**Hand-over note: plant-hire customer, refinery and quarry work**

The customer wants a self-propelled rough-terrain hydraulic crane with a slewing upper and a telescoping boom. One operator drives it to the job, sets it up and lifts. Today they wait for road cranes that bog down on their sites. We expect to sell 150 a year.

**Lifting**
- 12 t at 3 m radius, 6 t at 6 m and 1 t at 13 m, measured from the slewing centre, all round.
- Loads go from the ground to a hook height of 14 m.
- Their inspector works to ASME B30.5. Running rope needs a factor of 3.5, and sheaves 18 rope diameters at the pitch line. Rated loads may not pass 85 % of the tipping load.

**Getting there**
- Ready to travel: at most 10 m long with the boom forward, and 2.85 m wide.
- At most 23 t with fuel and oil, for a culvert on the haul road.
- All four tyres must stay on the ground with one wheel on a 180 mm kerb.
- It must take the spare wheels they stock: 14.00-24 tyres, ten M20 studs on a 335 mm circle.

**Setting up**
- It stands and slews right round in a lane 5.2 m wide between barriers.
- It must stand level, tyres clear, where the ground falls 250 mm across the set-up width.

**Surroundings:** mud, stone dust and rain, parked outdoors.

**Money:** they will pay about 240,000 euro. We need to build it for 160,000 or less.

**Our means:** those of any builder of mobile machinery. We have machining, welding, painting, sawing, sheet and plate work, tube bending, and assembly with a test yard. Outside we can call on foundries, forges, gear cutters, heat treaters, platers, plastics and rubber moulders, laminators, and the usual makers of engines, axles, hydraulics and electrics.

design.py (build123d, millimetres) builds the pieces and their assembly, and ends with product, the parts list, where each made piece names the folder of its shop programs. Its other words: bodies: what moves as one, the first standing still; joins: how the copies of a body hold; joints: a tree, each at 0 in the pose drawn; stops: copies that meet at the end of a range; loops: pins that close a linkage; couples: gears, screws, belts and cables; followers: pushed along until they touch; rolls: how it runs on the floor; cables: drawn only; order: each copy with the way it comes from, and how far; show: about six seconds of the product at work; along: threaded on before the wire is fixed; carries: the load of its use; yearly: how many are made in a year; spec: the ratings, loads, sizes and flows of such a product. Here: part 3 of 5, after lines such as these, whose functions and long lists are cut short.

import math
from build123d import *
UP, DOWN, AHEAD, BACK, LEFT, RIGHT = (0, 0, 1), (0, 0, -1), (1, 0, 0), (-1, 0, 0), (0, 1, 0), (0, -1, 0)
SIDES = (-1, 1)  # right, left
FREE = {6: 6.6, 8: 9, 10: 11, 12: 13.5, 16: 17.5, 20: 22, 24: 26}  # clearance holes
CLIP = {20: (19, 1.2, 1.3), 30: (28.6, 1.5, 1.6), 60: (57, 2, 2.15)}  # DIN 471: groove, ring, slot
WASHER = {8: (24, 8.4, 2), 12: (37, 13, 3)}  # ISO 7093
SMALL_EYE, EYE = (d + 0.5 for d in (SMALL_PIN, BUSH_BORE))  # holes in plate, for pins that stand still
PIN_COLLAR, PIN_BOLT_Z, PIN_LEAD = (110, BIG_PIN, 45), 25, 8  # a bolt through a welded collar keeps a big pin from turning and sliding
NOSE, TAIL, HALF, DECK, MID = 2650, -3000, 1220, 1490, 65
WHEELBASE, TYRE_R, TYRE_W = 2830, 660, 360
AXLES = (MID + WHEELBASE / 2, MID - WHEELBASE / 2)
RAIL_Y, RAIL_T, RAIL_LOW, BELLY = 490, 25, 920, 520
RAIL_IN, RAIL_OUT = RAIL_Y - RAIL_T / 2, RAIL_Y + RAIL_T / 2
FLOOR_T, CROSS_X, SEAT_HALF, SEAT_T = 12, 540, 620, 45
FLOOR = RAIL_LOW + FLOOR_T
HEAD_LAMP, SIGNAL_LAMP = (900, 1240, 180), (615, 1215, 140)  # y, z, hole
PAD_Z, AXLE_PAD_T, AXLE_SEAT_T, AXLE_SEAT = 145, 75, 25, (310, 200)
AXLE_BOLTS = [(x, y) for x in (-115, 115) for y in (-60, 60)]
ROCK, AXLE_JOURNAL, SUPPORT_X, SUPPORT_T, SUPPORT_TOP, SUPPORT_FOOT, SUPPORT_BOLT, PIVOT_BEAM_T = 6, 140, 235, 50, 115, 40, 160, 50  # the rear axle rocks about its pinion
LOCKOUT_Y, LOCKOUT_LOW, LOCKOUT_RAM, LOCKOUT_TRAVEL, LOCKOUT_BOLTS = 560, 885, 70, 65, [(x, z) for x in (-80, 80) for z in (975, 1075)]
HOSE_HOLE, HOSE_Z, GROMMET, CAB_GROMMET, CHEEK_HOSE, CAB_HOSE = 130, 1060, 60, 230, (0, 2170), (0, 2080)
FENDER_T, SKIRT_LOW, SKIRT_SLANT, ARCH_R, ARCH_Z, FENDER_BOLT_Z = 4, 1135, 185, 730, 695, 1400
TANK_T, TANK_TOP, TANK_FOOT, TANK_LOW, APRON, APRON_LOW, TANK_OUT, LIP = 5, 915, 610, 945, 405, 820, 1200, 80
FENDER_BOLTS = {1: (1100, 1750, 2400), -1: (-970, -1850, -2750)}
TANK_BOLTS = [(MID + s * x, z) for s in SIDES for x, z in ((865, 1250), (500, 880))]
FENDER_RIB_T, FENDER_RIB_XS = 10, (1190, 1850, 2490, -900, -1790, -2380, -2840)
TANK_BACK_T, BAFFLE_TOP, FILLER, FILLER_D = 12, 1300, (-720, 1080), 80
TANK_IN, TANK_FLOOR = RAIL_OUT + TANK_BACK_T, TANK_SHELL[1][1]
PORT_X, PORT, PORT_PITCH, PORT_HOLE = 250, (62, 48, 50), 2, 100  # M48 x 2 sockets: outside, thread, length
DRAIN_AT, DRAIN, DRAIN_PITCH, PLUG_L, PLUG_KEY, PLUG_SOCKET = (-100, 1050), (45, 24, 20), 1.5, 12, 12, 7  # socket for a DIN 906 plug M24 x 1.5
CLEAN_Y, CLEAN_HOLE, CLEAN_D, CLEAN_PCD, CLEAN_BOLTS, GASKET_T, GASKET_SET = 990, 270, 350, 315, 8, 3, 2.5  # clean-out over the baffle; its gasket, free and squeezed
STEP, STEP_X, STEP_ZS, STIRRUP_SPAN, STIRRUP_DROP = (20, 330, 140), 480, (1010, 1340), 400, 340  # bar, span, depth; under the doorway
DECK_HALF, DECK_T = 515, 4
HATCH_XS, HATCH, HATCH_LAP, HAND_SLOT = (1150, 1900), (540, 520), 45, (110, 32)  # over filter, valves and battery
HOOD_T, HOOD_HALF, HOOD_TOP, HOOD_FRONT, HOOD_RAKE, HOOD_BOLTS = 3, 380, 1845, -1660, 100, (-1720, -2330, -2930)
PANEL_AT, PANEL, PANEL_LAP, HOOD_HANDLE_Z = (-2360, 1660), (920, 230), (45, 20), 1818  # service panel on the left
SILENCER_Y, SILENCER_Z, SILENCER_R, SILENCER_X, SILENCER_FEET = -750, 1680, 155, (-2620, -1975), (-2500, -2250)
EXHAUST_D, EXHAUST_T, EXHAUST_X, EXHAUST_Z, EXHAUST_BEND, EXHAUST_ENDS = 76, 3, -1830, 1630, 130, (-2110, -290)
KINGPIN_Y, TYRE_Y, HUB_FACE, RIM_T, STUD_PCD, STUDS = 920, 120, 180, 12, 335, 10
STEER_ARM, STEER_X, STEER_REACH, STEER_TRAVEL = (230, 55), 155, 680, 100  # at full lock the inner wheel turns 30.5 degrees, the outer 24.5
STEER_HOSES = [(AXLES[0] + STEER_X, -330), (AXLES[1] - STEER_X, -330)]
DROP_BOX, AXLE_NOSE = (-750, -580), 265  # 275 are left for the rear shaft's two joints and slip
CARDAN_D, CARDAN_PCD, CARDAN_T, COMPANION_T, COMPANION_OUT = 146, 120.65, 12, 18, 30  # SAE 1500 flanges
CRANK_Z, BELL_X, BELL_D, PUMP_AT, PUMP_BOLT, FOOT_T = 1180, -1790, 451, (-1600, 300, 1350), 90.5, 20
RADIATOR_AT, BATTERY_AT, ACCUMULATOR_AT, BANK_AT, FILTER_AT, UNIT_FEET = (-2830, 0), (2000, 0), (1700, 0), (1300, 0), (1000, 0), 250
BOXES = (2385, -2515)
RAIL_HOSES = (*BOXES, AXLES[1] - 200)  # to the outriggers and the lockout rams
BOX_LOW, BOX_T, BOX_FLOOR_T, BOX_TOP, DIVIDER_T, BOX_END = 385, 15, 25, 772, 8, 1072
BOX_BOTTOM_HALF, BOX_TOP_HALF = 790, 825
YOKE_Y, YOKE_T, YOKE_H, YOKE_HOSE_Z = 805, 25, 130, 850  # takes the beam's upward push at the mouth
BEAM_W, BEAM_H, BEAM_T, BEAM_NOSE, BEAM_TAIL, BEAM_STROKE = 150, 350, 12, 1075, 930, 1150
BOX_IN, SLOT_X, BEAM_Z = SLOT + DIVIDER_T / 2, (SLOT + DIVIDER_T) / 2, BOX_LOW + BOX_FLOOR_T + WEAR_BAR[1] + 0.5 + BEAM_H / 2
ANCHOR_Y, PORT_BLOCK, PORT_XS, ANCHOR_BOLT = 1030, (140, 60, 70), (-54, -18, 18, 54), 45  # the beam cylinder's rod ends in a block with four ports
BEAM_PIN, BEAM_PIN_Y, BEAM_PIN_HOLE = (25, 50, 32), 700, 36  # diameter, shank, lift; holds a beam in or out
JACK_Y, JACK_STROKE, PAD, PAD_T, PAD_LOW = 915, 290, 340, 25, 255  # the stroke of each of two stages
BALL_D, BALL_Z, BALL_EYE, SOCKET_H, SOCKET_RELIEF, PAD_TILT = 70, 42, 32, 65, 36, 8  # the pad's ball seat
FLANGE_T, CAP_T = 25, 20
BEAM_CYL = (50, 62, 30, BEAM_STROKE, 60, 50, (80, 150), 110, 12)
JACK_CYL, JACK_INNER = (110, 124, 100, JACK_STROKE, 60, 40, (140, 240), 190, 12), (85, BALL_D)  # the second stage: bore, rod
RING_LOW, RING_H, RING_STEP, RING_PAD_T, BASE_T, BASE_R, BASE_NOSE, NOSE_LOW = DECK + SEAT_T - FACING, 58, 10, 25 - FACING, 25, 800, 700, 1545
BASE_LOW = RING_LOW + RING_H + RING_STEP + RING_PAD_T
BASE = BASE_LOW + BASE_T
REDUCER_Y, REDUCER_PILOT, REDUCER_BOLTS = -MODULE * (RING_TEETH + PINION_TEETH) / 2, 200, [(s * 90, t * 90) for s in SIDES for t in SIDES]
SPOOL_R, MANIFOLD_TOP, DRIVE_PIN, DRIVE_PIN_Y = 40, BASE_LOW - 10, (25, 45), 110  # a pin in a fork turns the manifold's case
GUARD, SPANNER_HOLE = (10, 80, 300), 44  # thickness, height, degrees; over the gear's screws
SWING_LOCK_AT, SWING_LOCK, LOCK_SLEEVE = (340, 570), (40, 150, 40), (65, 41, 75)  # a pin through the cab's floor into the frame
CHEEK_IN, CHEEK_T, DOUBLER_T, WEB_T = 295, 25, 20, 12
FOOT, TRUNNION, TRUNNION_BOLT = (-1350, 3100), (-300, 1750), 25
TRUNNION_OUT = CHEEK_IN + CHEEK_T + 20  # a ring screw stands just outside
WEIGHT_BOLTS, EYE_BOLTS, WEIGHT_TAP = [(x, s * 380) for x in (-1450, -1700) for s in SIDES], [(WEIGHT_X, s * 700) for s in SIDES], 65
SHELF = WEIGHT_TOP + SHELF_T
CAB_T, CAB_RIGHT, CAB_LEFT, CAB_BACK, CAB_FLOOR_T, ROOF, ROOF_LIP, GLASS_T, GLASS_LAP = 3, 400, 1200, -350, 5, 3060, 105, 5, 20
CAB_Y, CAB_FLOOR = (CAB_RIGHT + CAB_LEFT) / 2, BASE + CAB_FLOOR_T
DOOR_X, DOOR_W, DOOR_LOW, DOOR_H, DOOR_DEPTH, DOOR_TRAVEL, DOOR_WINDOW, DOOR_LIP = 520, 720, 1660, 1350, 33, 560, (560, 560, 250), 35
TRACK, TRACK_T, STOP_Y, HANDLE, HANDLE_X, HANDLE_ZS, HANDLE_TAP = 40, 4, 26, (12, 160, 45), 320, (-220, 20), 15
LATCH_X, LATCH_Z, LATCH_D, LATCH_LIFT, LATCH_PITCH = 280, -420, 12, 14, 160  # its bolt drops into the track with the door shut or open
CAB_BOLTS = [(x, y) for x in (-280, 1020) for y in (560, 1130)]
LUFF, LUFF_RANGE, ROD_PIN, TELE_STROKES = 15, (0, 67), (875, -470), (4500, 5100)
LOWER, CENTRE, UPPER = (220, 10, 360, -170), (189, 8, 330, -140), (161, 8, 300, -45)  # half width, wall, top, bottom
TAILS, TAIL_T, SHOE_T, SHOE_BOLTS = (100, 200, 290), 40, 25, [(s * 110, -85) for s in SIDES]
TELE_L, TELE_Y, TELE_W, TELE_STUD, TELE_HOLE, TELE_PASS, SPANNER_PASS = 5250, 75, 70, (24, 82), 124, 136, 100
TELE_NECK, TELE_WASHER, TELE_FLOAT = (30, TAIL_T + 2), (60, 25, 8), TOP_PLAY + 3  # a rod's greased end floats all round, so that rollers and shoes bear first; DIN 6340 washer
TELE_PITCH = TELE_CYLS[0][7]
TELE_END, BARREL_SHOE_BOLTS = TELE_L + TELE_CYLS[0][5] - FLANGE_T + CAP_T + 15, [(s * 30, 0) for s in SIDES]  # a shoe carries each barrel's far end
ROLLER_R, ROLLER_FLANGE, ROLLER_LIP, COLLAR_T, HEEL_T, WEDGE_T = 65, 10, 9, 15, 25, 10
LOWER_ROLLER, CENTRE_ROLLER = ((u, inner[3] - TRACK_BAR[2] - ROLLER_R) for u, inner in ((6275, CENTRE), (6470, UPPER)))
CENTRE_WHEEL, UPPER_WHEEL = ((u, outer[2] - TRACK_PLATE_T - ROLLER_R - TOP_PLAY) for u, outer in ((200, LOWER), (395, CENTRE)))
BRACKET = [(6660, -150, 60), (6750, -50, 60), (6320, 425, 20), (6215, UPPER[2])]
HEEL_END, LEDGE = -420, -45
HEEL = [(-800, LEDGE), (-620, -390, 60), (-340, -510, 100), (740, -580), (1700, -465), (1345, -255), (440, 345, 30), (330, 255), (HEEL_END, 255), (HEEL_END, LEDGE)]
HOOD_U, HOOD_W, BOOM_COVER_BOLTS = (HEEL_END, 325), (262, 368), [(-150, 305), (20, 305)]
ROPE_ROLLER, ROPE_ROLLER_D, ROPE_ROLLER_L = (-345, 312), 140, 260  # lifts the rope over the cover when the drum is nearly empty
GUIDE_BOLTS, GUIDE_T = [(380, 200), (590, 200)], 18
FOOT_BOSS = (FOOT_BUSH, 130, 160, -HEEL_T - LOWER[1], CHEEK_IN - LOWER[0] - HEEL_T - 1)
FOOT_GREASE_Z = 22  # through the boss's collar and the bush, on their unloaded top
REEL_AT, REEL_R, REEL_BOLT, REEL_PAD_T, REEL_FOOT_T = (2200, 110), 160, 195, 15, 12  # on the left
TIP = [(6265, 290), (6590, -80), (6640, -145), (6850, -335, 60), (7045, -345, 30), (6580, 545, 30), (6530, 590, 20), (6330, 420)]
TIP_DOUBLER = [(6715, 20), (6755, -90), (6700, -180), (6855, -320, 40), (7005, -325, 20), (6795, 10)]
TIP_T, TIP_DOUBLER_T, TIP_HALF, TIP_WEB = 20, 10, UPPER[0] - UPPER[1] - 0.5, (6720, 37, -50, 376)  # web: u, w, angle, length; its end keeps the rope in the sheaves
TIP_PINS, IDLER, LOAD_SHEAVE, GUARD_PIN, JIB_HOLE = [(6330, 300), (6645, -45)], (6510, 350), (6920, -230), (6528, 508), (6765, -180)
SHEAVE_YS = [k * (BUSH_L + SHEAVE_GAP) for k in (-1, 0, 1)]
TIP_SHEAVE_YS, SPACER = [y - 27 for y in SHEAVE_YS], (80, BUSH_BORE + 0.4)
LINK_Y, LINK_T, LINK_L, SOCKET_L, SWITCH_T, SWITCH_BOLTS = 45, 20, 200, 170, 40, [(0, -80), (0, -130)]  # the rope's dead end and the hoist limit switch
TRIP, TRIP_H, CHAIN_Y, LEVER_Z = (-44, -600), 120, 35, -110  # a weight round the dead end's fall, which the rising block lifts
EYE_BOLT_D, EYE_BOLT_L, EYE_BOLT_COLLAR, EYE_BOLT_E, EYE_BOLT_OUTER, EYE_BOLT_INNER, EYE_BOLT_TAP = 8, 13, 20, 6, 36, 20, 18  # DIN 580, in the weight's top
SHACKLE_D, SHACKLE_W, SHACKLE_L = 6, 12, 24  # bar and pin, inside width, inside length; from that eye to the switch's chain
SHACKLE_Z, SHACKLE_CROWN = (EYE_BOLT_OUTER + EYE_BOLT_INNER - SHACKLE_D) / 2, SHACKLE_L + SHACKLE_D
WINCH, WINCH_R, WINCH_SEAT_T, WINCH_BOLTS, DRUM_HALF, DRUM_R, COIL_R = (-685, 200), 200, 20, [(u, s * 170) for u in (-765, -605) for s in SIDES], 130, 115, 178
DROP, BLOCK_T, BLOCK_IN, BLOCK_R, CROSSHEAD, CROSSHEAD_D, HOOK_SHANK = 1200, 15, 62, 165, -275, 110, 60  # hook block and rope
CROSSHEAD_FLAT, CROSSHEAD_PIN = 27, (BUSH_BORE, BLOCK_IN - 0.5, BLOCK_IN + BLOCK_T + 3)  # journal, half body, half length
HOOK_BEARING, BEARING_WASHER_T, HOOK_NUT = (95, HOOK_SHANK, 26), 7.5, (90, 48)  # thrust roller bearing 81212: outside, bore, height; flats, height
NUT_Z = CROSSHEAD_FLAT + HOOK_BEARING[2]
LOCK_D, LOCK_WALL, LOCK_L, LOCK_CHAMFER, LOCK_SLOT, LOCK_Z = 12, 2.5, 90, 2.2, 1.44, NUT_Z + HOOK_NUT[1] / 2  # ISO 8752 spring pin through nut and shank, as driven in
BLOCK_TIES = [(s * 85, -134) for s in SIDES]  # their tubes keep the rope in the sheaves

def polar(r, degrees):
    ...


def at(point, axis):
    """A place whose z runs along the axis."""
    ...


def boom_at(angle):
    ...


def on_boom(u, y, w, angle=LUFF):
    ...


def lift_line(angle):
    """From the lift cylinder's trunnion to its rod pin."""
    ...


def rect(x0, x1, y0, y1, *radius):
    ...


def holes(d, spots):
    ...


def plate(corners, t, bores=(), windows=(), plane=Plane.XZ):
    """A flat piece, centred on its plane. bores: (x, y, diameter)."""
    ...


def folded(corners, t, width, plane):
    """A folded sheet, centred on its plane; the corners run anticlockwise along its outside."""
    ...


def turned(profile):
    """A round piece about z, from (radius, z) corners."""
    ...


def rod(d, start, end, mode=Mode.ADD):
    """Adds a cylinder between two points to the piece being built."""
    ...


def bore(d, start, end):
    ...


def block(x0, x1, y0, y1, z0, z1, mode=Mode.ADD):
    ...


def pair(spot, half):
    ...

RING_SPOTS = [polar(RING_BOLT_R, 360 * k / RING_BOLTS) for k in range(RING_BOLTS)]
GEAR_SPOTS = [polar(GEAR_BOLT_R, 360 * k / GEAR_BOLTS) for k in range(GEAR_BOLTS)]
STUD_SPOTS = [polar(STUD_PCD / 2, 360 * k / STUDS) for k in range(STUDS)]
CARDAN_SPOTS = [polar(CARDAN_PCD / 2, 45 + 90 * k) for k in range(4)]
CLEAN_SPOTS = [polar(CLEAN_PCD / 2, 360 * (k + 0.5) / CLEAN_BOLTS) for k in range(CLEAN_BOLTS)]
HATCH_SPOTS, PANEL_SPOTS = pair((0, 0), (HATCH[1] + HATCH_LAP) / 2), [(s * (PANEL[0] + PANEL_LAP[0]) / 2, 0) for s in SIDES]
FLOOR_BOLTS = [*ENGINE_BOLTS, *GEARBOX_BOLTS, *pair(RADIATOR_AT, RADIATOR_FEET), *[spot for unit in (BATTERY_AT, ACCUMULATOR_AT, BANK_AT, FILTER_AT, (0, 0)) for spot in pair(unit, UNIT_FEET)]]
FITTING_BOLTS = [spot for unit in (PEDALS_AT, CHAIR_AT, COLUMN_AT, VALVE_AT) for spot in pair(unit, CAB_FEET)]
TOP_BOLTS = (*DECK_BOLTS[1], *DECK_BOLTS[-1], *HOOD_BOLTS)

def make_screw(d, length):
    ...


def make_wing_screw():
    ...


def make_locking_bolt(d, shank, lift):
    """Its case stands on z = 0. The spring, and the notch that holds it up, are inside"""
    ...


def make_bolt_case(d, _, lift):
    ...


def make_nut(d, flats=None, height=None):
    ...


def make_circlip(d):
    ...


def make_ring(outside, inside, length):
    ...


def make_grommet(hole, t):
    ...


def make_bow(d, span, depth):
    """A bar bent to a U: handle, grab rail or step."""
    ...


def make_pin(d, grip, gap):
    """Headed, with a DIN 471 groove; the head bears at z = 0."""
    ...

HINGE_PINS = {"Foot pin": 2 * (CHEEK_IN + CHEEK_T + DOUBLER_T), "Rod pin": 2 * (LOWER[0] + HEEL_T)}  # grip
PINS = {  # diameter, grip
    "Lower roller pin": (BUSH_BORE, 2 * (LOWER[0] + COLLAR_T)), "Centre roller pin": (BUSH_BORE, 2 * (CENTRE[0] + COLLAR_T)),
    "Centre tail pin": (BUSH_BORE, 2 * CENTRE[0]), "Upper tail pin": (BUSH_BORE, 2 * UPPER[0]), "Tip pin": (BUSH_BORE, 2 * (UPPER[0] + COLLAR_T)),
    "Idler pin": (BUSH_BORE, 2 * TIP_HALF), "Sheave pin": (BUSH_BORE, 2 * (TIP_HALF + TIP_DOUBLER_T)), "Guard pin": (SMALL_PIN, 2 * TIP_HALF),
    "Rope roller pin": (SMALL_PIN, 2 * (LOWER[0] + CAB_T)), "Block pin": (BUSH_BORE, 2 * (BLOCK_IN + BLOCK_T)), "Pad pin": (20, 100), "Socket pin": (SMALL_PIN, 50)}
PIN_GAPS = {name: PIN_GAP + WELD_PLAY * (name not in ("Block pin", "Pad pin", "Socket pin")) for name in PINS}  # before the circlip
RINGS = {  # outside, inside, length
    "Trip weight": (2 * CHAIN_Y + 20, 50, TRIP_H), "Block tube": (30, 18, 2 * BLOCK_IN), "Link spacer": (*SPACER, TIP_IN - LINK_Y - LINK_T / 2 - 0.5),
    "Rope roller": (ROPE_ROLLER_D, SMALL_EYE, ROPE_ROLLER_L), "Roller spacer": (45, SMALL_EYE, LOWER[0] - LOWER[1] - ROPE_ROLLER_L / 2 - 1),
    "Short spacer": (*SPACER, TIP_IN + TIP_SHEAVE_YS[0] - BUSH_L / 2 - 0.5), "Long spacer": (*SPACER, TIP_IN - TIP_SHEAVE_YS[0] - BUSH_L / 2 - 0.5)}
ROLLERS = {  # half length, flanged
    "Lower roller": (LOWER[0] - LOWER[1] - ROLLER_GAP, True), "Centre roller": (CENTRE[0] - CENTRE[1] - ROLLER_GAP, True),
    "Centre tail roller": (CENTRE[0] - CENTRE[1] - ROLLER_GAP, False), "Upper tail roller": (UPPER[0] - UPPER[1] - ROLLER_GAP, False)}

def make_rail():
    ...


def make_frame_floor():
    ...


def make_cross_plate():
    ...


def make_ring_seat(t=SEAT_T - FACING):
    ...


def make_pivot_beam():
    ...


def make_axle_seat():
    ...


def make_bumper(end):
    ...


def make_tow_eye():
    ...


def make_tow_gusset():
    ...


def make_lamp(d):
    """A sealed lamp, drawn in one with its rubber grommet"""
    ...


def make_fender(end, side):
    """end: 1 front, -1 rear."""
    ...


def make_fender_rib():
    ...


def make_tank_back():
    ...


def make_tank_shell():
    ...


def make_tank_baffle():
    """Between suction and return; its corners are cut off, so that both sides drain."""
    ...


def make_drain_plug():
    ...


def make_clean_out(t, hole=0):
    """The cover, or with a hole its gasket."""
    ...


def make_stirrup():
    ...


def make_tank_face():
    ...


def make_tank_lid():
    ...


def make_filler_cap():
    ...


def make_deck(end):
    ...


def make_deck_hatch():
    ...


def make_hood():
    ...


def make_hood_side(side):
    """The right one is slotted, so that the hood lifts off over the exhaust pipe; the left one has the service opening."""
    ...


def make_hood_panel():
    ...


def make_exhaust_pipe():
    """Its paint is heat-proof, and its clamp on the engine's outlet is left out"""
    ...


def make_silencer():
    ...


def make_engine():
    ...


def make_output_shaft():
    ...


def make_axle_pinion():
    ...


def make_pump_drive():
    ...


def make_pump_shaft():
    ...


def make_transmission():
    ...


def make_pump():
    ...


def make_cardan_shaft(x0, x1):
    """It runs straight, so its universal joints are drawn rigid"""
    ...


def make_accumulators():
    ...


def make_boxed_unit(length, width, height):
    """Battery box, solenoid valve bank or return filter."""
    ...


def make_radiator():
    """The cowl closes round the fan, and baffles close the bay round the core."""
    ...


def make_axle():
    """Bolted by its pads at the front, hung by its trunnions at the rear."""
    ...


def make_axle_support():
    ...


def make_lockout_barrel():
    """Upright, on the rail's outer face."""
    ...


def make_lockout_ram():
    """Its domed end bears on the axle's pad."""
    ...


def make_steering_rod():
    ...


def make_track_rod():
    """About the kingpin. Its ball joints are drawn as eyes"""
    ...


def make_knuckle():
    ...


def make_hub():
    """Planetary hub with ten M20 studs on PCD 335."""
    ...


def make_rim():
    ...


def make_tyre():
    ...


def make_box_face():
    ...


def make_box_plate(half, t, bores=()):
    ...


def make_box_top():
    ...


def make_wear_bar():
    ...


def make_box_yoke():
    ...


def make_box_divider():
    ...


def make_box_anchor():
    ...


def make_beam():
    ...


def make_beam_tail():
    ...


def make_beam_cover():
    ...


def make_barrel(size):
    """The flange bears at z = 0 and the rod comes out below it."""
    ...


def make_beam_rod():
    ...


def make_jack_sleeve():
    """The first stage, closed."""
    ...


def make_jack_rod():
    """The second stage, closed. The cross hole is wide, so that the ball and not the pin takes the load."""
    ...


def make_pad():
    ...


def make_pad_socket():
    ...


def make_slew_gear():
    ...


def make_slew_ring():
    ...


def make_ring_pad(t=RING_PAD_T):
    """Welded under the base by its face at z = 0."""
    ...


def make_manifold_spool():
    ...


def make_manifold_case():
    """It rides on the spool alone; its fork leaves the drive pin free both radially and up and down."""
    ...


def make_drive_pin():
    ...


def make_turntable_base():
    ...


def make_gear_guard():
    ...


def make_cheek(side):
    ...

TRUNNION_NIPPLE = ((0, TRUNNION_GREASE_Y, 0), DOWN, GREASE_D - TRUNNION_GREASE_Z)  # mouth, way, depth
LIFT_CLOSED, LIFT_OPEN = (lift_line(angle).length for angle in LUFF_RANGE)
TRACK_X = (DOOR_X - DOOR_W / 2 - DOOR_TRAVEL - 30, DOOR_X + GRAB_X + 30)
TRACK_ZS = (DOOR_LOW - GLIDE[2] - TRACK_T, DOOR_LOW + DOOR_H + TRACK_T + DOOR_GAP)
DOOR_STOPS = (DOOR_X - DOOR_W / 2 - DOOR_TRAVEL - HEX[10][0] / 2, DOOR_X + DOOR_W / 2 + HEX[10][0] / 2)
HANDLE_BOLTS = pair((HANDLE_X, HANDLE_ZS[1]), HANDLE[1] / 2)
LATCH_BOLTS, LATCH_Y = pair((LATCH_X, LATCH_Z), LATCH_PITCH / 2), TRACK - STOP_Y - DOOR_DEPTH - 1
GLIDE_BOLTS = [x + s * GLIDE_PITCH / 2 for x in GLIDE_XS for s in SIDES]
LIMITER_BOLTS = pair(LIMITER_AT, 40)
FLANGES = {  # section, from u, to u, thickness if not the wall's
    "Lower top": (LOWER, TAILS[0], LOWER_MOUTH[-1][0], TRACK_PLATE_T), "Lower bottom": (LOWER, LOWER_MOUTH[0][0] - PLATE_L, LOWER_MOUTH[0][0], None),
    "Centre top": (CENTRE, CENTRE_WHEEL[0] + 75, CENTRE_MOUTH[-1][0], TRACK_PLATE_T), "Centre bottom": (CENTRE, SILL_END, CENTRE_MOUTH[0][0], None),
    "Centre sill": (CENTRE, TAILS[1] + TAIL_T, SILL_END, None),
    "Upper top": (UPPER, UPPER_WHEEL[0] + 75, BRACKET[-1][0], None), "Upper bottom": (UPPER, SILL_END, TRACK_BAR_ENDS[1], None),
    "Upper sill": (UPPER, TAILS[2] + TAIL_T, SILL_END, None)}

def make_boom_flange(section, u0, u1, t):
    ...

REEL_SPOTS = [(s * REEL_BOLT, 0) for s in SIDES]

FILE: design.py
def make_tip_bracket():
    return plate(BRACKET, COLLAR_T, holes(EYE, TIP_PINS))


def make_boom_cover():
    half, (low, top) = LOWER[0] + CAB_T, HOOD_W
    with BuildPart() as cover:
        add(folded([(half, low), (half, top), (-half, top), (-half, low)], CAB_T, HOOD_U[1] - HOOD_U[0], Plane.YZ.offset(sum(HOOD_U) / 2)))
        for u, w, d in [*holes(FREE[10], BOOM_COVER_BOLTS), (*ROPE_ROLLER, SMALL_EYE)]:
            bore(d, (u, -half, w), (u, half, w))
        block(HOOD_U[0], ROPE_ROLLER[0] + ROPE_ROLLER_D / 2, -ROPE_ROLLER_L / 2 - 5, ROPE_ROLLER_L / 2 + 5, low, top, Mode.SUBTRACT)
    return cover.part

def make_tip_plate():
    return plate(TIP, TIP_T, [*holes(EYE, [*TIP_PINS, IDLER, LOAD_SHEAVE]), *holes(SMALL_EYE, [GUARD_PIN, JIB_HOLE])])


def make_tip_doubler():
    return plate(TIP_DOUBLER, TIP_DOUBLER_T, [(*LOAD_SHEAVE, EYE), (*JIB_HOLE, SMALL_EYE)])


def make_tip_web():
    return plate(rect(-TIP_WEB[3] / 2, TIP_WEB[3] / 2, TIP_T - TIP_HALF, TIP_HALF - TIP_T), WEB_T, plane=Plane.XY)


def make_winch_seat():
    half = LOWER[0] + HEEL_T
    return plate(rect(HEEL[0][0], HEEL_END - 20, -half, half), WINCH_SEAT_T, holes(FREE[20], WINCH_BOLTS), plane=Plane.XY)

def make_winch():
    """About the drum's axis: gear end on the right, brake and motor on the left."""
    low = LEDGE + WINCH_SEAT_T - WINCH[1]
    with BuildPart() as winch:
        block(-115, 115, -200, 200, low, low + 20)
        for s in SIDES:
            block(-115, 115, s * 170 - 30, s * 170 + 30, low, 0)
            add(at((0, 0, 0), (0, s, 0)) * turned([(0, DRUM_HALF + 1), (WINCH_R, DRUM_HALF + 1), (WINCH_R, 275, 10), (165, 275), (160, 290, 8), (0, 290)]))
        rod(100, (0, -DRUM_HALF - 1, 0), (0, DRUM_HALF + 1, 0))
        rod(170, (0, 290, 0), (0, 470, 0))
        for u, y in WINCH_BOLTS:
            bore(20, (u - WINCH[0], y, low), (u - WINCH[0], y, low + 40))
    return winch.part


def make_drum():
    side = [(50.1, DRUM_HALF), (WINCH_R - 2, DRUM_HALF), (WINCH_R - 2, DRUM_HALF - 14), (DRUM_R, DRUM_HALF - 14)]
    return turned(side + [(r, -z) for r, z in reversed(side)])


# ---- The rope's dead end, about the middle of its link's eye
def make_anchor_link():
    with BuildPart() as link:
        with BuildSketch(Plane.XZ):
            Circle(55)
            with Locations((0, -LINK_L)):
                Circle(40)
            make_hull()
            for x, z, d in [(0, 0, EYE), (0, -LINK_L, SMALL_EYE), *holes(6, SWITCH_BOLTS)]:
                with Locations((x, z)):
                    Circle(d / 2, mode=Mode.SUBTRACT)
        extrude(amount=LINK_T / 2, both=True)
    return link.part


def make_wedge_socket():
    """It comes off its pin, and the rope out of it, to change the number of falls. Drawn in one with its wedge"""
    jaw, tip = LINK_T / 2 + 0.5, -LINK_L - SOCKET_L
    with BuildPart() as socket:
        add(plate([(-32, 32 - LINK_L, 25), (32, 32 - LINK_L, 25), (45, -LINK_L - 80, 20), (20, tip), (-20, tip), (-32, -LINK_L - 80)], PINS["Socket pin"][1], [(0, -LINK_L, SMALL_EYE)]))
        block(-50, 50, -jaw, jaw, -LINK_L - 55, 0, Mode.SUBTRACT)
    return socket.part


def make_limit_switch():
    """The trip weight's chain hangs on its lever and keeps it closed."""
    face = LINK_T / 2
    with BuildPart() as switch:
        add(plate(rect(-30, 30, -150, -60, 8), SWITCH_T, holes(FREE[6], SWITCH_BOLTS), plane=Plane.XZ.offset(-face - SWITCH_T / 2)))
        block(TRIP[0] - 8, -20, CHAIN_Y - 5, CHAIN_Y + 5, LEVER_Z, LEVER_Z + 10)
    return switch.part


def make_trip_weight():
    with BuildPart() as weight:
        add(make_ring(*RINGS["Trip weight"]))
        with Locations((0, CHAIN_Y, TRIP_H)):
            Hole(EYE_BOLT_D / 2, EYE_BOLT_TAP)
    return weight.part


def make_eye_bolt():
    wire, rim = (EYE_BOLT_OUTER - EYE_BOLT_INNER) / 2, 0.45 * EYE_BOLT_E
    with BuildPart() as bolt:
        add(turned([(0, 0), (EYE_BOLT_COLLAR / 2, 0), (EYE_BOLT_COLLAR / 2, rim), (0.28 * wire, EYE_BOLT_E), (0, EYE_BOLT_E)]))
        rod(EYE_BOLT_D, (0, 0, 0), (0, 0, -EYE_BOLT_L))
        with Locations(Location((0, 0, EYE_BOLT_OUTER / 2), (90, 0, 0))):
            Torus((EYE_BOLT_OUTER - wire) / 2, wire / 2)
    return bolt.part


def make_shackle():
    """About its pin, which lies along y and screws into the right lug."""
    half = (SHACKLE_W + SHACKLE_D) / 2
    with BuildPart() as bow:
        with BuildLine(Plane.YZ):
            Line((-half, 0), (-half, SHACKLE_CROWN - half))
            CenterArc((0, SHACKLE_CROWN - half), half, 180, -180)
            Line((half, SHACKLE_CROWN - half), (half, 0))
        with BuildSketch(Plane((0, -half, 0))):
            Circle(SHACKLE_D / 2)
        sweep()
        for s, hole in zip(SIDES, (SHACKLE_D, FREE[SHACKLE_D])):
            ends = [(0, s * y, 0) for y in (SHACKLE_W / 2 - 0.5, SHACKLE_W / 2 + SHACKLE_D + 0.5)]
            rod(2 * SHACKLE_D + 2, *ends)
            bore(hole, *ends)
    return bow.part


def make_shackle_pin():
    end = SHACKLE_W / 2 + SHACKLE_D + 0.5
    with BuildPart() as pin:
        rod(SHACKLE_D, (0, -end, 0), (0, end, 0))
        rod(SHACKLE_D + 4, (0, end, 0), (0, end + 2, 0))
        block(-1.5, 1.5, end + 2, end + 11, -4, 4)
    return pin.part


# ---- Hook block, about its sheave pin
def make_block_plate():
    with BuildPart() as cheek:
        with BuildSketch(Plane.XZ):
            Circle(BLOCK_R)
            with Locations((0, CROSSHEAD)):
                Circle(85)
            make_hull()
            for x, z, d in [(0, 0, EYE), (0, CROSSHEAD, EYE), *holes(FREE[16], BLOCK_TIES)]:
                with Locations((x, z)):
                    Circle(d / 2, mode=Mode.SUBTRACT)
        extrude(amount=BLOCK_T / 2, both=True)
    return cheek.part


def make_crosshead():
    r, body, end = CROSSHEAD_PIN[0] / 2, *CROSSHEAD_PIN[1:]
    side = [(0, end), (r - 1, end), (r, end - 1), (r, body), (CROSSHEAD_D / 2, body)]
    with BuildPart() as head:
        add(at((0, 0, 0), LEFT) * turned(side + [(x, -z) for x, z in reversed(side)]))
        block(-CROSSHEAD_D, CROSSHEAD_D, -end, end, CROSSHEAD_FLAT, CROSSHEAD_D, Mode.SUBTRACT)
        bore(HOOK_SHANK + 1, (0, 0, -CROSSHEAD_D), (0, 0, CROSSHEAD_D))
    return head.part


def make_hook():
    """DIN 15401 shank hook, about the crosshead. Its sprung safety catch is drawn shut, in one with it"""
    throat, radius = -255, 85
    with BuildPart() as hook:
        with BuildSketch(Plane.XY.offset(-65)):
            Circle(HOOK_SHANK / 2 + 4)
        with BuildSketch(Plane((-12, 0, -125), x_dir=(1, 0, -0.4), z_dir=(0.4, 0, 1))):
            Circle(HOOK_SHANK / 2 + 4)
        for angle, r in ((135, 35), (170, 40), (205, 42), (240, 42), (275, 40), (310, 35), (345, 27), (375, 19), (395, 11)):
            x, z = polar(radius, angle)
            with BuildSketch(Plane((x, 0, throat + z), x_dir=(-x, 0, -z), z_dir=(z, 0, -x))):
                Circle(r)
        loft()
        rod(10, (5, 0, -95), (72, 0, throat + 45))
        rod(HOOK_SHANK, (0, 0, -70), (0, 0, NUT_Z + HOOK_NUT[1] + 5))
        rod(HOOK_SHANK + 20, (0, 0, -70), (0, 0, -CROSSHEAD_D / 2 - 0.5))
        bore(LOCK_D, (-LOCK_L, 0, LOCK_Z), (LOCK_L, 0, LOCK_Z))
    return hook.part


def make_bearing_seat():
    """The housing washer, with the cage of rollers on it."""
    outside, inside, height = HOOK_BEARING
    r, t, top = inside / 2, BEARING_WASHER_T, height - BEARING_WASHER_T
    return turned([(r + 1, 0), (outside / 2, 0), (outside / 2, top), (r + 0.1, top), (r + 0.1, t), (r + 1, t)])


def make_hook_nut():
    with BuildPart() as nut:
        add(Pos(0, 0, NUT_Z) * Rot(0, 0, 30) * make_nut(HOOK_SHANK, *HOOK_NUT))
        bore(LOCK_D, (-LOCK_L, 0, LOCK_Z), (LOCK_L, 0, LOCK_Z))
    return nut.part


def make_lock_pin():
    with BuildPart() as pin:
        with Locations((0, 0, -LOCK_L / 2)):
            Cylinder(LOCK_D / 2, LOCK_L)
            chamfer(pin.edges().filter_by(GeomType.CIRCLE), LOCK_CHAMFER, LOCK_WALL / 2)
            Cylinder(LOCK_D / 2 - LOCK_WALL, LOCK_L, mode=Mode.SUBTRACT)
        with Locations((0, -LOCK_D / 2, -LOCK_L / 2)):
            Box(LOCK_SLOT, LOCK_D, LOCK_L, mode=Mode.SUBTRACT)
    return pin.part


# ---- Places
BOOM = boom_at(LUFF)
AXLE_AT = [Pos(x, 0, TYRE_R) * Rot(0, 0, turn) for x, turn in zip(AXLES, (0, 180))]
CORNERS = [(x, s) for x in AXLES for s in SIDES]
KNUCKLE_AT = [axle * Pos(0, s * flip * KINGPIN_Y, 0) * Rot(90 - 90 * s * flip, 0, 0) for axle, flip in zip(AXLE_AT, (1, -1)) for s in SIDES]
HUB_AT = [at((x, s * KINGPIN_Y, TYRE_R), (0, s, 0)) for x, s in CORNERS]
OUTRIGGERS = [Pos(x, 0, 0) * Rot(0, 0, turn) for x in BOXES for turn in (0, 180)]
BEAM_AT = [place * Pos(SLOT_X, 0, BEAM_Z) for place in OUTRIGGERS]
BEAM_CYL_AT = [place * Pos(0, BEAM_TAIL + BOX_T, 0) * Rot(90, 0, 0) for place in BEAM_AT]
JACK_AT = [place * Pos(0, -JACK_Y, -BEAM_H / 2) for place in BEAM_AT]
PAD_AT = [place * Pos(SLOT_X, -JACK_Y, PAD_LOW + PAD_T) for place in OUTRIGGERS]
TANK_AT = [Pos(MID, 0, 0) * Rot(0, 0, turn) for turn in (180, 0)]
BUMPER_AT = [Pos(NOSE, 0, 0), Pos(TAIL, 0, 0) * Rot(0, 0, 180)]
LIFT_WAY = lift_line(LUFF).normalized()
LIFT_AT = Plane((TRUNNION[0], 0, TRUNNION[1]), x_dir=Vector(LEFT).cross(LIFT_WAY), z_dir=LIFT_WAY).location
LIFT_OUT = lift_line(LUFF).length - LIFT_CLOSED
TELE_AT = [BOOM * Plane((TAILS[k], s * TELE_Y, TELE_W), x_dir=LEFT, z_dir=AHEAD).location for k, s in ((1, -1), (2, 1))]
TELE_WASHER_AT = [BOOM * at((u + TAIL_T - TELE_NECK[1], s * TELE_Y, TELE_W), BACK) for u, s in zip(TAILS, SIDES)]
HANG = on_boom(LOAD_SHEAVE[0], 0, LOAD_SHEAVE[1])
DEAD_END = Pos(HANG) * Pos(0, LINK_Y, 0)
ANCHOR = (DEAD_END * Pos(0, 0, -LINK_L - SOCKET_L)).position
TRIP_AT = DEAD_END * Pos(TRIP[0], 0, TRIP[1])
SHACKLE_AT = TRIP_AT * Pos(0, CHAIN_Y, SHACKLE_Z)
BLOCK_AT = Pos(HANG) * Pos(0, 0, -DROP)
HOOK_AT = BLOCK_AT * Pos(0, 0, CROSSHEAD)
DOOR_AT = Pos(DOOR_X, CAB_LEFT + DOOR_DEPTH + 1, DOOR_LOW + DOOR_H / 2)
LATCH_AT = DOOR_AT * Pos(LATCH_X, LATCH_Y, LATCH_Z)
TRACK_AT = [Pos(sum(TRACK_X) / 2, CAB_LEFT + TRACK, z) * turn for z, turn in zip(TRACK_ZS, (Rot(0, 0, 180), Rot(180, 0, 0)))]
STOP_AT = [Pos(x, CAB_LEFT + TRACK - STOP_Y, TRACK_ZS[0] + TRACK_T) * Rot(0, 0, 30) for x in DOOR_STOPS]
RAIL_GROMMET_AT = [at((x, s * RAIL_OUT, HOSE_Z), (0, s, 0)) for x in RAIL_HOSES for s in SIDES]
YOKE_GROMMET_AT = [place * at((-SLOT_X, YOKE_T / 2 - YOKE_Y, YOKE_HOSE_Z), LEFT) for place in OUTRIGGERS]
SHAFT_ENDS = [(DROP_BOX[1] + COMPANION_OUT, AXLES[0] - AXLE_NOSE - COMPANION_OUT), (AXLES[1] + AXLE_NOSE + COMPANION_OUT, DROP_BOX[0] - COMPANION_OUT)]
SUPPORT_AT = [Pos(AXLES[1] + s * SUPPORT_X, 0, 0) for s in SIDES]
LOCKOUT_AT = [Pos(AXLES[1], 0, 0) * Rot(0, 0, turn) * Pos(0, LOCKOUT_Y, 0) for turn in (180, 0)]
PORT_BLOCK_AT = [place * Pos(0, ANCHOR_Y, -PORT_BLOCK[2] / 2) for place in BEAM_AT]
BEAM_PIN_AT = [place * Pos(SLOT_X, -BEAM_PIN_Y, BOX_TOP + BOX_T) for place in OUTRIGGERS]
CLEAN_AT = [place * Pos(0, CLEAN_Y, DECK) for place in TANK_AT]
HATCH_AT = [Pos(x, 0, DECK + DECK_T) for x in HATCH_XS]
HOOD_PANEL_AT = Plane((PANEL_AT[0], HOOD_HALF, PANEL_AT[1]), x_dir=AHEAD, z_dir=LEFT).location
WING_SCREW_AT = [*[place * Pos(x, y, DECK_T) for place in HATCH_AT for x, y in HATCH_SPOTS], *[HOOD_PANEL_AT * Pos(x, y, HOOD_T) for x, y in PANEL_SPOTS]]
TRUNNION_AT = [Pos(TRUNNION[0], 0, TRUNNION[1]) * Rot(0, -math.degrees(math.atan2(-LIFT_WAY.X, LIFT_WAY.Z)), 0) * Rot(-90 * s, 0, 0) for s in SIDES]
TRUNNION_PIN_AT = [place * Pos(0, 0, TRUNNION_OUT) * Rot(0, 0, turn) for place, turn in zip(TRUNNION_AT, (0, 180))]
FOOT_BOSS_AT = [BOOM * Plane((0, s * (LOWER[0] + HEEL_T), 0), x_dir=UP, z_dir=(0, s, 0)).location for s in SIDES]
NIPPLE_AT = [*[Plane((place * Pos(TRUNNION_NIPPLE[0])).position, x_dir=BACK, z_dir=(0, s, 0)).location for place, s in zip(TRUNNION_PIN_AT, SIDES)],  # all point to the rear
             *[BOOM * Pos(0, s * (LOWER[0] + HEEL_T + FOOT_GREASE_Z), FOOT_BOSS[2] / 2) * Rot(0, 0, 180) for s in SIDES]]
HINGE_PIN_AT = [Plane((FOOT[0], -HINGE_PINS["Foot pin"] / 2, FOOT[1]), x_dir=AHEAD, z_dir=RIGHT).location,
                BOOM * Plane((ROD_PIN[0], HINGE_PINS["Rod pin"] / 2, ROD_PIN[1]), x_dir=AHEAD, z_dir=LEFT).location]
BARREL_SHOE_AT = [place * Pos(0, 0, TELE_END) for place in TELE_AT]
CABLE_REEL_AT = BOOM * Plane((REEL_AT[0], LOWER[0] + REEL_PAD_T, REEL_AT[1]), x_dir=AHEAD, z_dir=LEFT).location


def both(y, frame=Location()):
    """The places of a right and a left plate."""
    return [frame * Pos(0, s * y, 0) for s in SIDES]


def across(spot, y=0, frame=BOOM):
    """On a cross pin's axis, z pointing to the right."""
    return frame * Pos(spot[0], y, spot[1]) * Rot(90, 0, 0)


PIN_AT = {"Lower roller pin": [across(LOWER_ROLLER)], "Centre roller pin": [across(CENTRE_ROLLER)],
          "Centre tail pin": [across(CENTRE_WHEEL)], "Upper tail pin": [across(UPPER_WHEEL)], "Tip pin": [across(p) for p in TIP_PINS], "Idler pin": [across(IDLER)],
          "Sheave pin": [across(LOAD_SHEAVE)], "Guard pin": [across(GUARD_PIN)], "Rope roller pin": [across(ROPE_ROLLER)], "Block pin": [across((0, 0), 0, BLOCK_AT)],
          "Pad pin": [at(place.position + (0, 0, BALL_Z), (place.position.X, 0, 0)) for place in PAD_AT], "Socket pin": [across((0, -LINK_L), 0, DEAD_END)]}

ROLLER_AT = dict(zip(ROLLERS, (across(p) for p in (LOWER_ROLLER, CENTRE_ROLLER, CENTRE_WHEEL, UPPER_WHEEL))))
SHEAVE_AT = [across(IDLER, TIP_SHEAVE_YS[0]), *[across(LOAD_SHEAVE, y) for y in TIP_SHEAVE_YS], *[across((0, 0), y, BLOCK_AT) for y in SHEAVE_YS]]
WASHER_AT = [*[BOOM * at((u - SHOE_T, y, w), BACK) for u in TAILS[1:] for y, w in SHOE_BOLTS], *[place * Pos(x, y, SHOE_T) for place in BARREL_SHOE_AT for x, y in BARREL_SHOE_BOLTS]]
GUIDE_AT = [BOOM * at((u, s * (LOWER[0] + HEEL_T), w), (0, s, 0)) for s in SIDES for u, w in GUIDE_BOLTS]
SCREWS = {  # thread, length, places; class 10.9, and set with threadlocker where they go into tapped metal
    "Axle screw": (20, 100, [at((AXLES[0] + x, s * RAIL_Y + y, TYRE_R + PAD_Z - AXLE_PAD_T), DOWN) for s in SIDES for x, y in AXLE_BOLTS]),
    "Support screw": (24, 80, [place * at((x, y, TYRE_R + SUPPORT_TOP - SUPPORT_FOOT), DOWN) for place in SUPPORT_AT for x, y in pair((0, 0), SUPPORT_BOLT)]),
    "Lockout screw": (20, 45, [place * at((x, RAIL_OUT + FOOT_T - LOCKOUT_Y, z), LEFT) for place in LOCKOUT_AT for x, z in LOCKOUT_BOLTS]),
    "Shaft screw": (12, 30, [at((x - s * CARDAN_T, y, TYRE_R + z), (-s, 0, 0)) for ends in SHAFT_ENDS for x, s in zip(ends, SIDES) for y, z in CARDAN_SPOTS]),
    "Floor screw": (12, 35, [Pos(x, y, FLOOR + FOOT_T) for x, y in FLOOR_BOLTS]),
    "Pump screw": (16, 45, [Pos(PUMP_AT) * at((FOOT_T, 0, s * PUMP_BOLT), AHEAD) for s in SIDES]),
    "Tank screw": (16, 35, [at((x, s * TANK_IN, z), (0, s, 0)) for s in SIDES for x, z in TANK_BOLTS]),
    "Tank cover screw": (8, 16, [place * Pos(x, y, GASKET_SET + TANK_T) for place in CLEAN_AT for x, y in CLEAN_SPOTS]),
    "Fender screw": (16, 25, [at((x, s * (RAIL_OUT + FENDER_T), FENDER_BOLT_Z), (0, s, 0)) for s in SIDES for xs in FENDER_BOLTS.values() for x in xs]),
    "Deck screw": (10, 20, [Pos(x, s * RAIL_Y, DECK + (HOOD_T if x in HOOD_BOLTS else DECK_T)) for x in TOP_BOLTS for s in SIDES]),
    "Silencer screw": (12, 25, [at((x, SILENCER_Y, DECK - FENDER_T), DOWN) for x in SILENCER_FEET]),
    "Beam cylinder screw": (12, 40, [place * at((x, y, -FLANGE_T), DOWN) for place in BEAM_CYL_AT for x, y in pair((0, 0), BEAM_CYL[7] / 2)]),
    "Anchor screw": (16, 40, [place * at((s * ANCHOR_BOLT, 0, -BOX_T), DOWN) for place in PORT_BLOCK_AT for s in SIDES]),
    "Jack screw": (12, 40, [place * at((x, y, -FLANGE_T), DOWN) for place in JACK_AT for x, y in pair((0, 0), JACK_CYL[7] / 2)]),
    "Gear screw": (16, 90, [Pos(x, y, RING_LOW + RING_H) for x, y in GEAR_SPOTS]),
    "Ring screw": (20, 80, [Pos(x, y, BASE) for x, y in RING_SPOTS]),
    "Reducer screw": (16, 45, [Pos(x, y + REDUCER_Y, BASE + FOOT_T) for x, y in REDUCER_BOLTS]),
    "Weight screw": (24, 240, [Pos(x, y, SHELF) for x, y in WEIGHT_BOLTS]),
    "Trunnion screw": (16, 200, [place * Pos(s * TRUNNION_BOLT, 0, TRUNNION_OUT) for place in TRUNNION_AT for s in SIDES]),
    "Pin bolt": (16, 140, [place * at((-PIN_COLLAR[0] / 2, 0, PIN_BOLT_Z), BACK) for place in HINGE_PIN_AT]),
    "Cab screw": (12, 25, [Pos(x, y, CAB_FLOOR) for x, y in CAB_BOLTS]),
    "Fitting screw": (12, 45, [Pos(x, y, CAB_FLOOR + FOOT_T) for x, y in FITTING_BOLTS]),
    "Door stop": (10, 20, STOP_AT),
    "Door screw": (6, 12, [*[DOOR_AT * at((x, 0, z), LEFT) for x, z in HANDLE_BOLTS + LATCH_BOLTS], *[DOOR_AT * Pos(x, LATCH_Y, CAB_T - DOOR_H / 2) for x in GLIDE_BOLTS]]),
    "Limiter screw": (6, 12, [at((x, CAB_LEFT, z), LEFT) for x, z in LIMITER_BOLTS]),
    "Extend cylinder screw": (16, 45, [place * at((x, y, -FLANGE_T), DOWN) for place in TELE_AT for x, y in pair((0, 0), TELE_PITCH / 2)]),
    "Shoe screw": (12, 45, [place * Pos(0, 0, WASHER[12][2]) for place in WASHER_AT]),
    "Guide screw": (8, 50, [place * Pos(0, 0, WASHER[8][2]) for place in GUIDE_AT]),  # the tips stay 5 under the blocks' faces, for wear
    "Boom cover screw": (10, 16, [BOOM * at((u, s * (LOWER[0] + CAB_T), w), (0, s, 0)) for s in SIDES for u, w in BOOM_COVER_BOLTS]),
    "Winch screw": (20, 50, [BOOM * at((u, y, LEDGE), DOWN) for u, y in WINCH_BOLTS]),
    "Reel screw": (10, 25, [CABLE_REEL_AT * Pos(x, y, REEL_FOOT_T) for x, y in REEL_SPOTS]),
    "Switch screw": (6, 55, [DEAD_END * at((x, LINK_T / 2 + SWITCH_T, z), LEFT) for x, z in SWITCH_BOLTS]),
    "Block screw": (16, 180, [across(p, -BLOCK_IN - BLOCK_T, BLOCK_AT) for p in BLOCK_TIES])}


def fit(piece, places):
    return [place * piece for place in places]


def screws(name):
    d, length, places = SCREWS[name]
    return fit(make_screw(d, length), places)


def pins(name):
    return fit(make_pin(*PINS[name], PIN_GAPS[name]), [place * Pos(0, 0, PINS[name][1] / 2) for place in PIN_AT[name]])


def circlips(d):
    return fit(make_circlip(d), [place * Pos(0, 0, -grip / 2 - PIN_GAPS[name] - 0.1 - CLIP[d][1]) for name, (size, grip) in PINS.items() if size == d for place in PIN_AT[name]])


def flange(name):
    (_, wall, top, bottom), *_, t = FLANGES[name]
    return BOOM * Pos(0, 0, top - (t or wall) / 2 if name.endswith("top") else bottom + wall / 2) * make_boom_flange(*FLANGES[name])


if __name__ == "__main__":
    assembly = Compound(children=[
        Pos(0, 0, RAIL_LOW + FLOOR_T / 2) * make_frame_floor(),  # Frame floor-1
        *fit(make_rail(), both(RAIL_Y)),  # Rail
        *fit(make_cross_plate(), [Pos(s * CROSS_X, 0, 0) for s in SIDES]),  # Cross plate
        Pos(0, 0, DECK) * make_ring_seat(),  # Ring seat-1
        *fit(make_axle_seat(), both(RAIL_Y, Pos(AXLES[0], 0, TYRE_R + PAD_Z + AXLE_SEAT_T / 2))),  # Axle seat
        *fit(make_pivot_beam(), SUPPORT_AT),  # Pivot beam
        BUMPER_AT[0] * make_bumper(1),  # Front bumper-1
        BUMPER_AT[1] * make_bumper(-1),  # Rear bumper-1
        BUMPER_AT[0] * make_tow_eye(),  # Tow eye-1
        BUMPER_AT[0] * make_tow_gusset(),  # Tow gusset-1
        *fit(make_fender_rib(), [Pos(x, 0, 0) * Rot(0, 0, turn) for turn in (180, 0) for x in FENDER_RIB_XS]),  # Fender rib
        *fit(make_grommet(GROMMET, RAIL_T), RAIL_GROMMET_AT),  # Rail grommet
        *fit(make_grommet(GROMMET, FLOOR_T), [Pos(x, y, FLOOR) for x, y in STEER_HOSES]),  # Floor grommet
        *fit(make_lamp(HEAD_LAMP[2]), [BUMPER_AT[0] * at((0, s * HEAD_LAMP[0], HEAD_LAMP[1]), AHEAD) for s in SIDES]),  # Head lamp
        *fit(make_lamp(HEAD_LAMP[2]), [BUMPER_AT[1] * at((0, s * HEAD_LAMP[0], HEAD_LAMP[1]), AHEAD) for s in SIDES]),  # Tail lamp
        *fit(make_lamp(SIGNAL_LAMP[2]), [place * at((0, s * SIGNAL_LAMP[0], SIGNAL_LAMP[1]), AHEAD) for place in BUMPER_AT for s in SIDES]),  # Signal lamp
        make_fender(1, -1),  # Front right fender-1
        make_fender(1, 1),  # Front left fender-1
        make_fender(-1, -1),  # Rear right fender-1
        make_fender(-1, 1),  # Rear left fender-1
        *fit(make_tank_back(), [place * Pos(0, RAIL_OUT + TANK_BACK_T / 2, 0) for place in TANK_AT]),  # Tank back
        *fit(make_tank_shell(), TANK_AT),  # Tank shell
        *fit(make_tank_baffle(), TANK_AT),  # Tank baffle
        *fit(make_tank_face(), [place * Pos(0, TANK_OUT + TANK_T / 2, 0) for place in TANK_AT]),  # Tank face
        *fit(make_tank_lid(), TANK_AT),  # Tank lid
        *fit(make_ring(*PORT), [place * at((s * PORT_X, RAIL_OUT, HOSE_Z), RIGHT) for place in TANK_AT for s in SIDES]),  # Tank port
        *fit(make_ring(*DRAIN), [place * at((*DRAIN_AT, TANK_FLOOR), DOWN) for place in TANK_AT]),  # Drain socket
        *fit(make_drain_plug(), [place * at((*DRAIN_AT, TANK_FLOOR - DRAIN[2]), DOWN) for place in TANK_AT]),  # Drain plug
        *fit(make_clean_out(GASKET_T, CLEAN_HOLE), CLEAN_AT),  # Tank gasket
        *fit(make_clean_out(TANK_T), [place * Pos(0, 0, GASKET_SET) for place in CLEAN_AT]),  # Tank cover
        *fit(make_bow(*STEP), [Pos(STEP_X, TANK_OUT + TANK_T, z) * Rot(0, 90, 0) for z in STEP_ZS]),  # Step
        Pos(STEP_X, TANK_OUT + TANK_T, STEP_ZS[0]) * make_stirrup(),  # Stirrup-1
        *fit(make_filler_cap(), [place * Pos(*FILLER, DECK) for place in TANK_AT]),  # Filler cap
        Pos(0, 0, DECK + DECK_T / 2) * make_deck(1),  # Front deck-1
        Pos(0, 0, DECK + DECK_T / 2) * make_deck(-1),  # Rear deck-1

        *fit(make_deck_hatch(), HATCH_AT),  # Deck hatch
        make_hood(),  # Hood-1
        make_hood_side(-1),  # Right hood side-1
        make_hood_side(1),  # Left hood side-1
        HOOD_PANEL_AT * make_hood_panel(),  # Hood panel-1
        *fit(make_bow(*HANDLE), [Pos(PANEL_AT[0], s * HOOD_HALF, HOOD_HANDLE_Z) * Rot(0, 0, 90 - 90 * s) * Rot(0, 90, 0) for s in SIDES]),  # Hood handle
        *fit(make_wing_screw(), WING_SCREW_AT),  # Wing screw
        Pos(0, 0, EXHAUST_Z) * make_exhaust_pipe(),  # Exhaust pipe-1
        Pos(0, SILENCER_Y, 0) * make_silencer(),  # Silencer-1
        make_engine(),  # Engine-1
        make_transmission(),  # Transmission-1
        Pos(0, 0, TYRE_R) * make_output_shaft(),  # Output shaft-1
        Pos(PUMP_AT) * make_pump_drive(),  # Pump drive-1
        Pos(PUMP_AT) * make_pump(),  # Pump-1
        Pos(PUMP_AT) * make_pump_shaft(),  # Pump shaft-1
        Pos(*RADIATOR_AT, FLOOR) * make_radiator(),  # Radiator-1
        Pos(*BATTERY_AT, FLOOR) * make_boxed_unit(280, 420, 240),  # Battery-1
        Pos(*ACCUMULATOR_AT, FLOOR) * make_accumulators(),  # Brake accumulators-1
        Pos(*BANK_AT, FLOOR) * make_boxed_unit(160, 420, 150),  # Outrigger valve-1
        Pos(*FILTER_AT, FLOOR) * make_boxed_unit(160, 160, 380),  # Return filter-1
        Pos(0, 0, TYRE_R) * make_cardan_shaft(*SHAFT_ENDS[0]),  # Front shaft-1
        Pos(0, 0, TYRE_R) * make_cardan_shaft(*SHAFT_ENDS[1]),  # Rear shaft-1
        *fit(make_axle(), AXLE_AT),  # Axle
        *fit(make_axle_pinion(), AXLE_AT),  # Axle pinion
        *fit(make_axle_support(), [place * Pos(0, 0, TYRE_R) for place in SUPPORT_AT]),  # Axle support
        *fit(make_lockout_barrel(), LOCKOUT_AT),  # Lockout barrel
        *fit(make_lockout_ram(), LOCKOUT_AT),  # Lockout ram
        *fit(make_steering_rod(), [place * Pos(STEER_X, 0, 0) for place in AXLE_AT]),  # Steering rod
        *fit(make_track_rod(), KNUCKLE_AT),  # Track rod
        *fit(make_knuckle(), KNUCKLE_AT),  # Knuckle
        *fit(make_hub(), HUB_AT),  # Hub
        *fit(make_rim(), HUB_AT),  # Rim
        *fit(make_tyre(), [Pos(x, s * (KINGPIN_Y + TYRE_Y), TYRE_R) * Rot(90, 0, 0) for x, s in CORNERS]),  # Tyre
        *fit(make_nut(20), [place * Pos(x, y, HUB_FACE + RIM_T) for place in HUB_AT for x, y in STUD_SPOTS]),  # Wheel nut
        *fit(make_box_face(), [place * Pos(BOX_IN + BOX_T / 2, 0, 0) for place in OUTRIGGERS]),  # Box face
        *fit(make_box_plate(BOX_BOTTOM_HALF, BOX_FLOOR_T), [Pos(x, 0, BOX_LOW + BOX_FLOOR_T / 2) for x in BOXES]),  # Box bottom
        *fit(make_wear_bar(), [place * Pos(SLOT_X, 0, BOX_LOW + BOX_FLOOR_T) for place in OUTRIGGERS]),  # Wear bar
        *fit(make_box_top(), [Pos(x, 0, BOX_TOP + BOX_T / 2) for x in BOXES]),  # Box top
        *fit(make_box_yoke(), [place * Pos(0, -YOKE_Y, 0) for place in OUTRIGGERS]),  # Box yoke
        *fit(make_grommet(GROMMET, YOKE_T), YOKE_GROMMET_AT),  # Yoke grommet
        *fit(make_box_divider(), [Pos(x, 0, 0) for x in BOXES]),  # Box divider
        *fit(make_box_anchor(), PORT_BLOCK_AT),  # Box anchor
        *fit(make_beam(), BEAM_AT),  # Beam
        *fit(make_beam_tail(), [place * Pos(0, BEAM_TAIL + BOX_T / 2, 0) for place in BEAM_AT]),  # Beam tail
        *fit(make_beam_cover(), OUTRIGGERS),  # Beam cover
        *fit(make_barrel(BEAM_CYL), BEAM_CYL_AT),  # Beam barrel
        *fit(make_beam_rod(), BEAM_CYL_AT),  # Beam rod
        *fit(make_locking_bolt(*BEAM_PIN), BEAM_PIN_AT),  # Beam pin
        *fit(make_bolt_case(*BEAM_PIN), BEAM_PIN_AT),  # Beam pin case
        *fit(make_barrel(JACK_CYL), JACK_AT),  # Jack barrel
        *fit(make_jack_sleeve(), JACK_AT),  # Jack sleeve
        *fit(make_jack_rod(), JACK_AT),  # Jack rod
        *fit(make_pad(), [place * Pos(0, 0, -PAD_T / 2) for place in PAD_AT]),  # Pad
        *fit(make_pad_socket(), [place * Rot(0, 0, 90) for place in PAD_AT]),  # Pad socket
        Pos(0, 0, RING_LOW) * make_slew_gear(),  # Slew gear-1
        Pos(0, 0, RING_LOW) * make_slew_ring(),  # Slew ring-1
        make_manifold_spool(),  # Manifold spool-1
        make_manifold_case(),  # Manifold case-1
        Pos(0, 0, BASE_LOW) * make_turntable_base(),  # Turntable base-1
        Pos(0, 0, BASE_LOW) * make_ring_pad(),  # Ring pad-1
        Pos(0, DRIVE_PIN_Y, BASE_LOW - DRIVE_PIN[1]) * make_drive_pin(),  # Drive pin-1
        at((*SWING_LOCK_AT, BASE_LOW), DOWN) * make_ring(*LOCK_SLEEVE),  # Lock sleeve-1
        Pos(*SWING_LOCK_AT, CAB_FLOOR) * make_locking_bolt(*SWING_LOCK),  # Swing lock-1
        Pos(*SWING_LOCK_AT, CAB_FLOOR) * make_bolt_case(*SWING_LOCK),  # Swing lock case-1
        Pos(0, 0, BASE_LOW) * Rot(0, 0, 180 - GUARD[2] / 2) * make_gear_guard(),  # Gear guard-1
        Pos(0, -CHEEK_IN - CHEEK_T / 2, 0) * make_cheek(-1),  # Right cheek-1
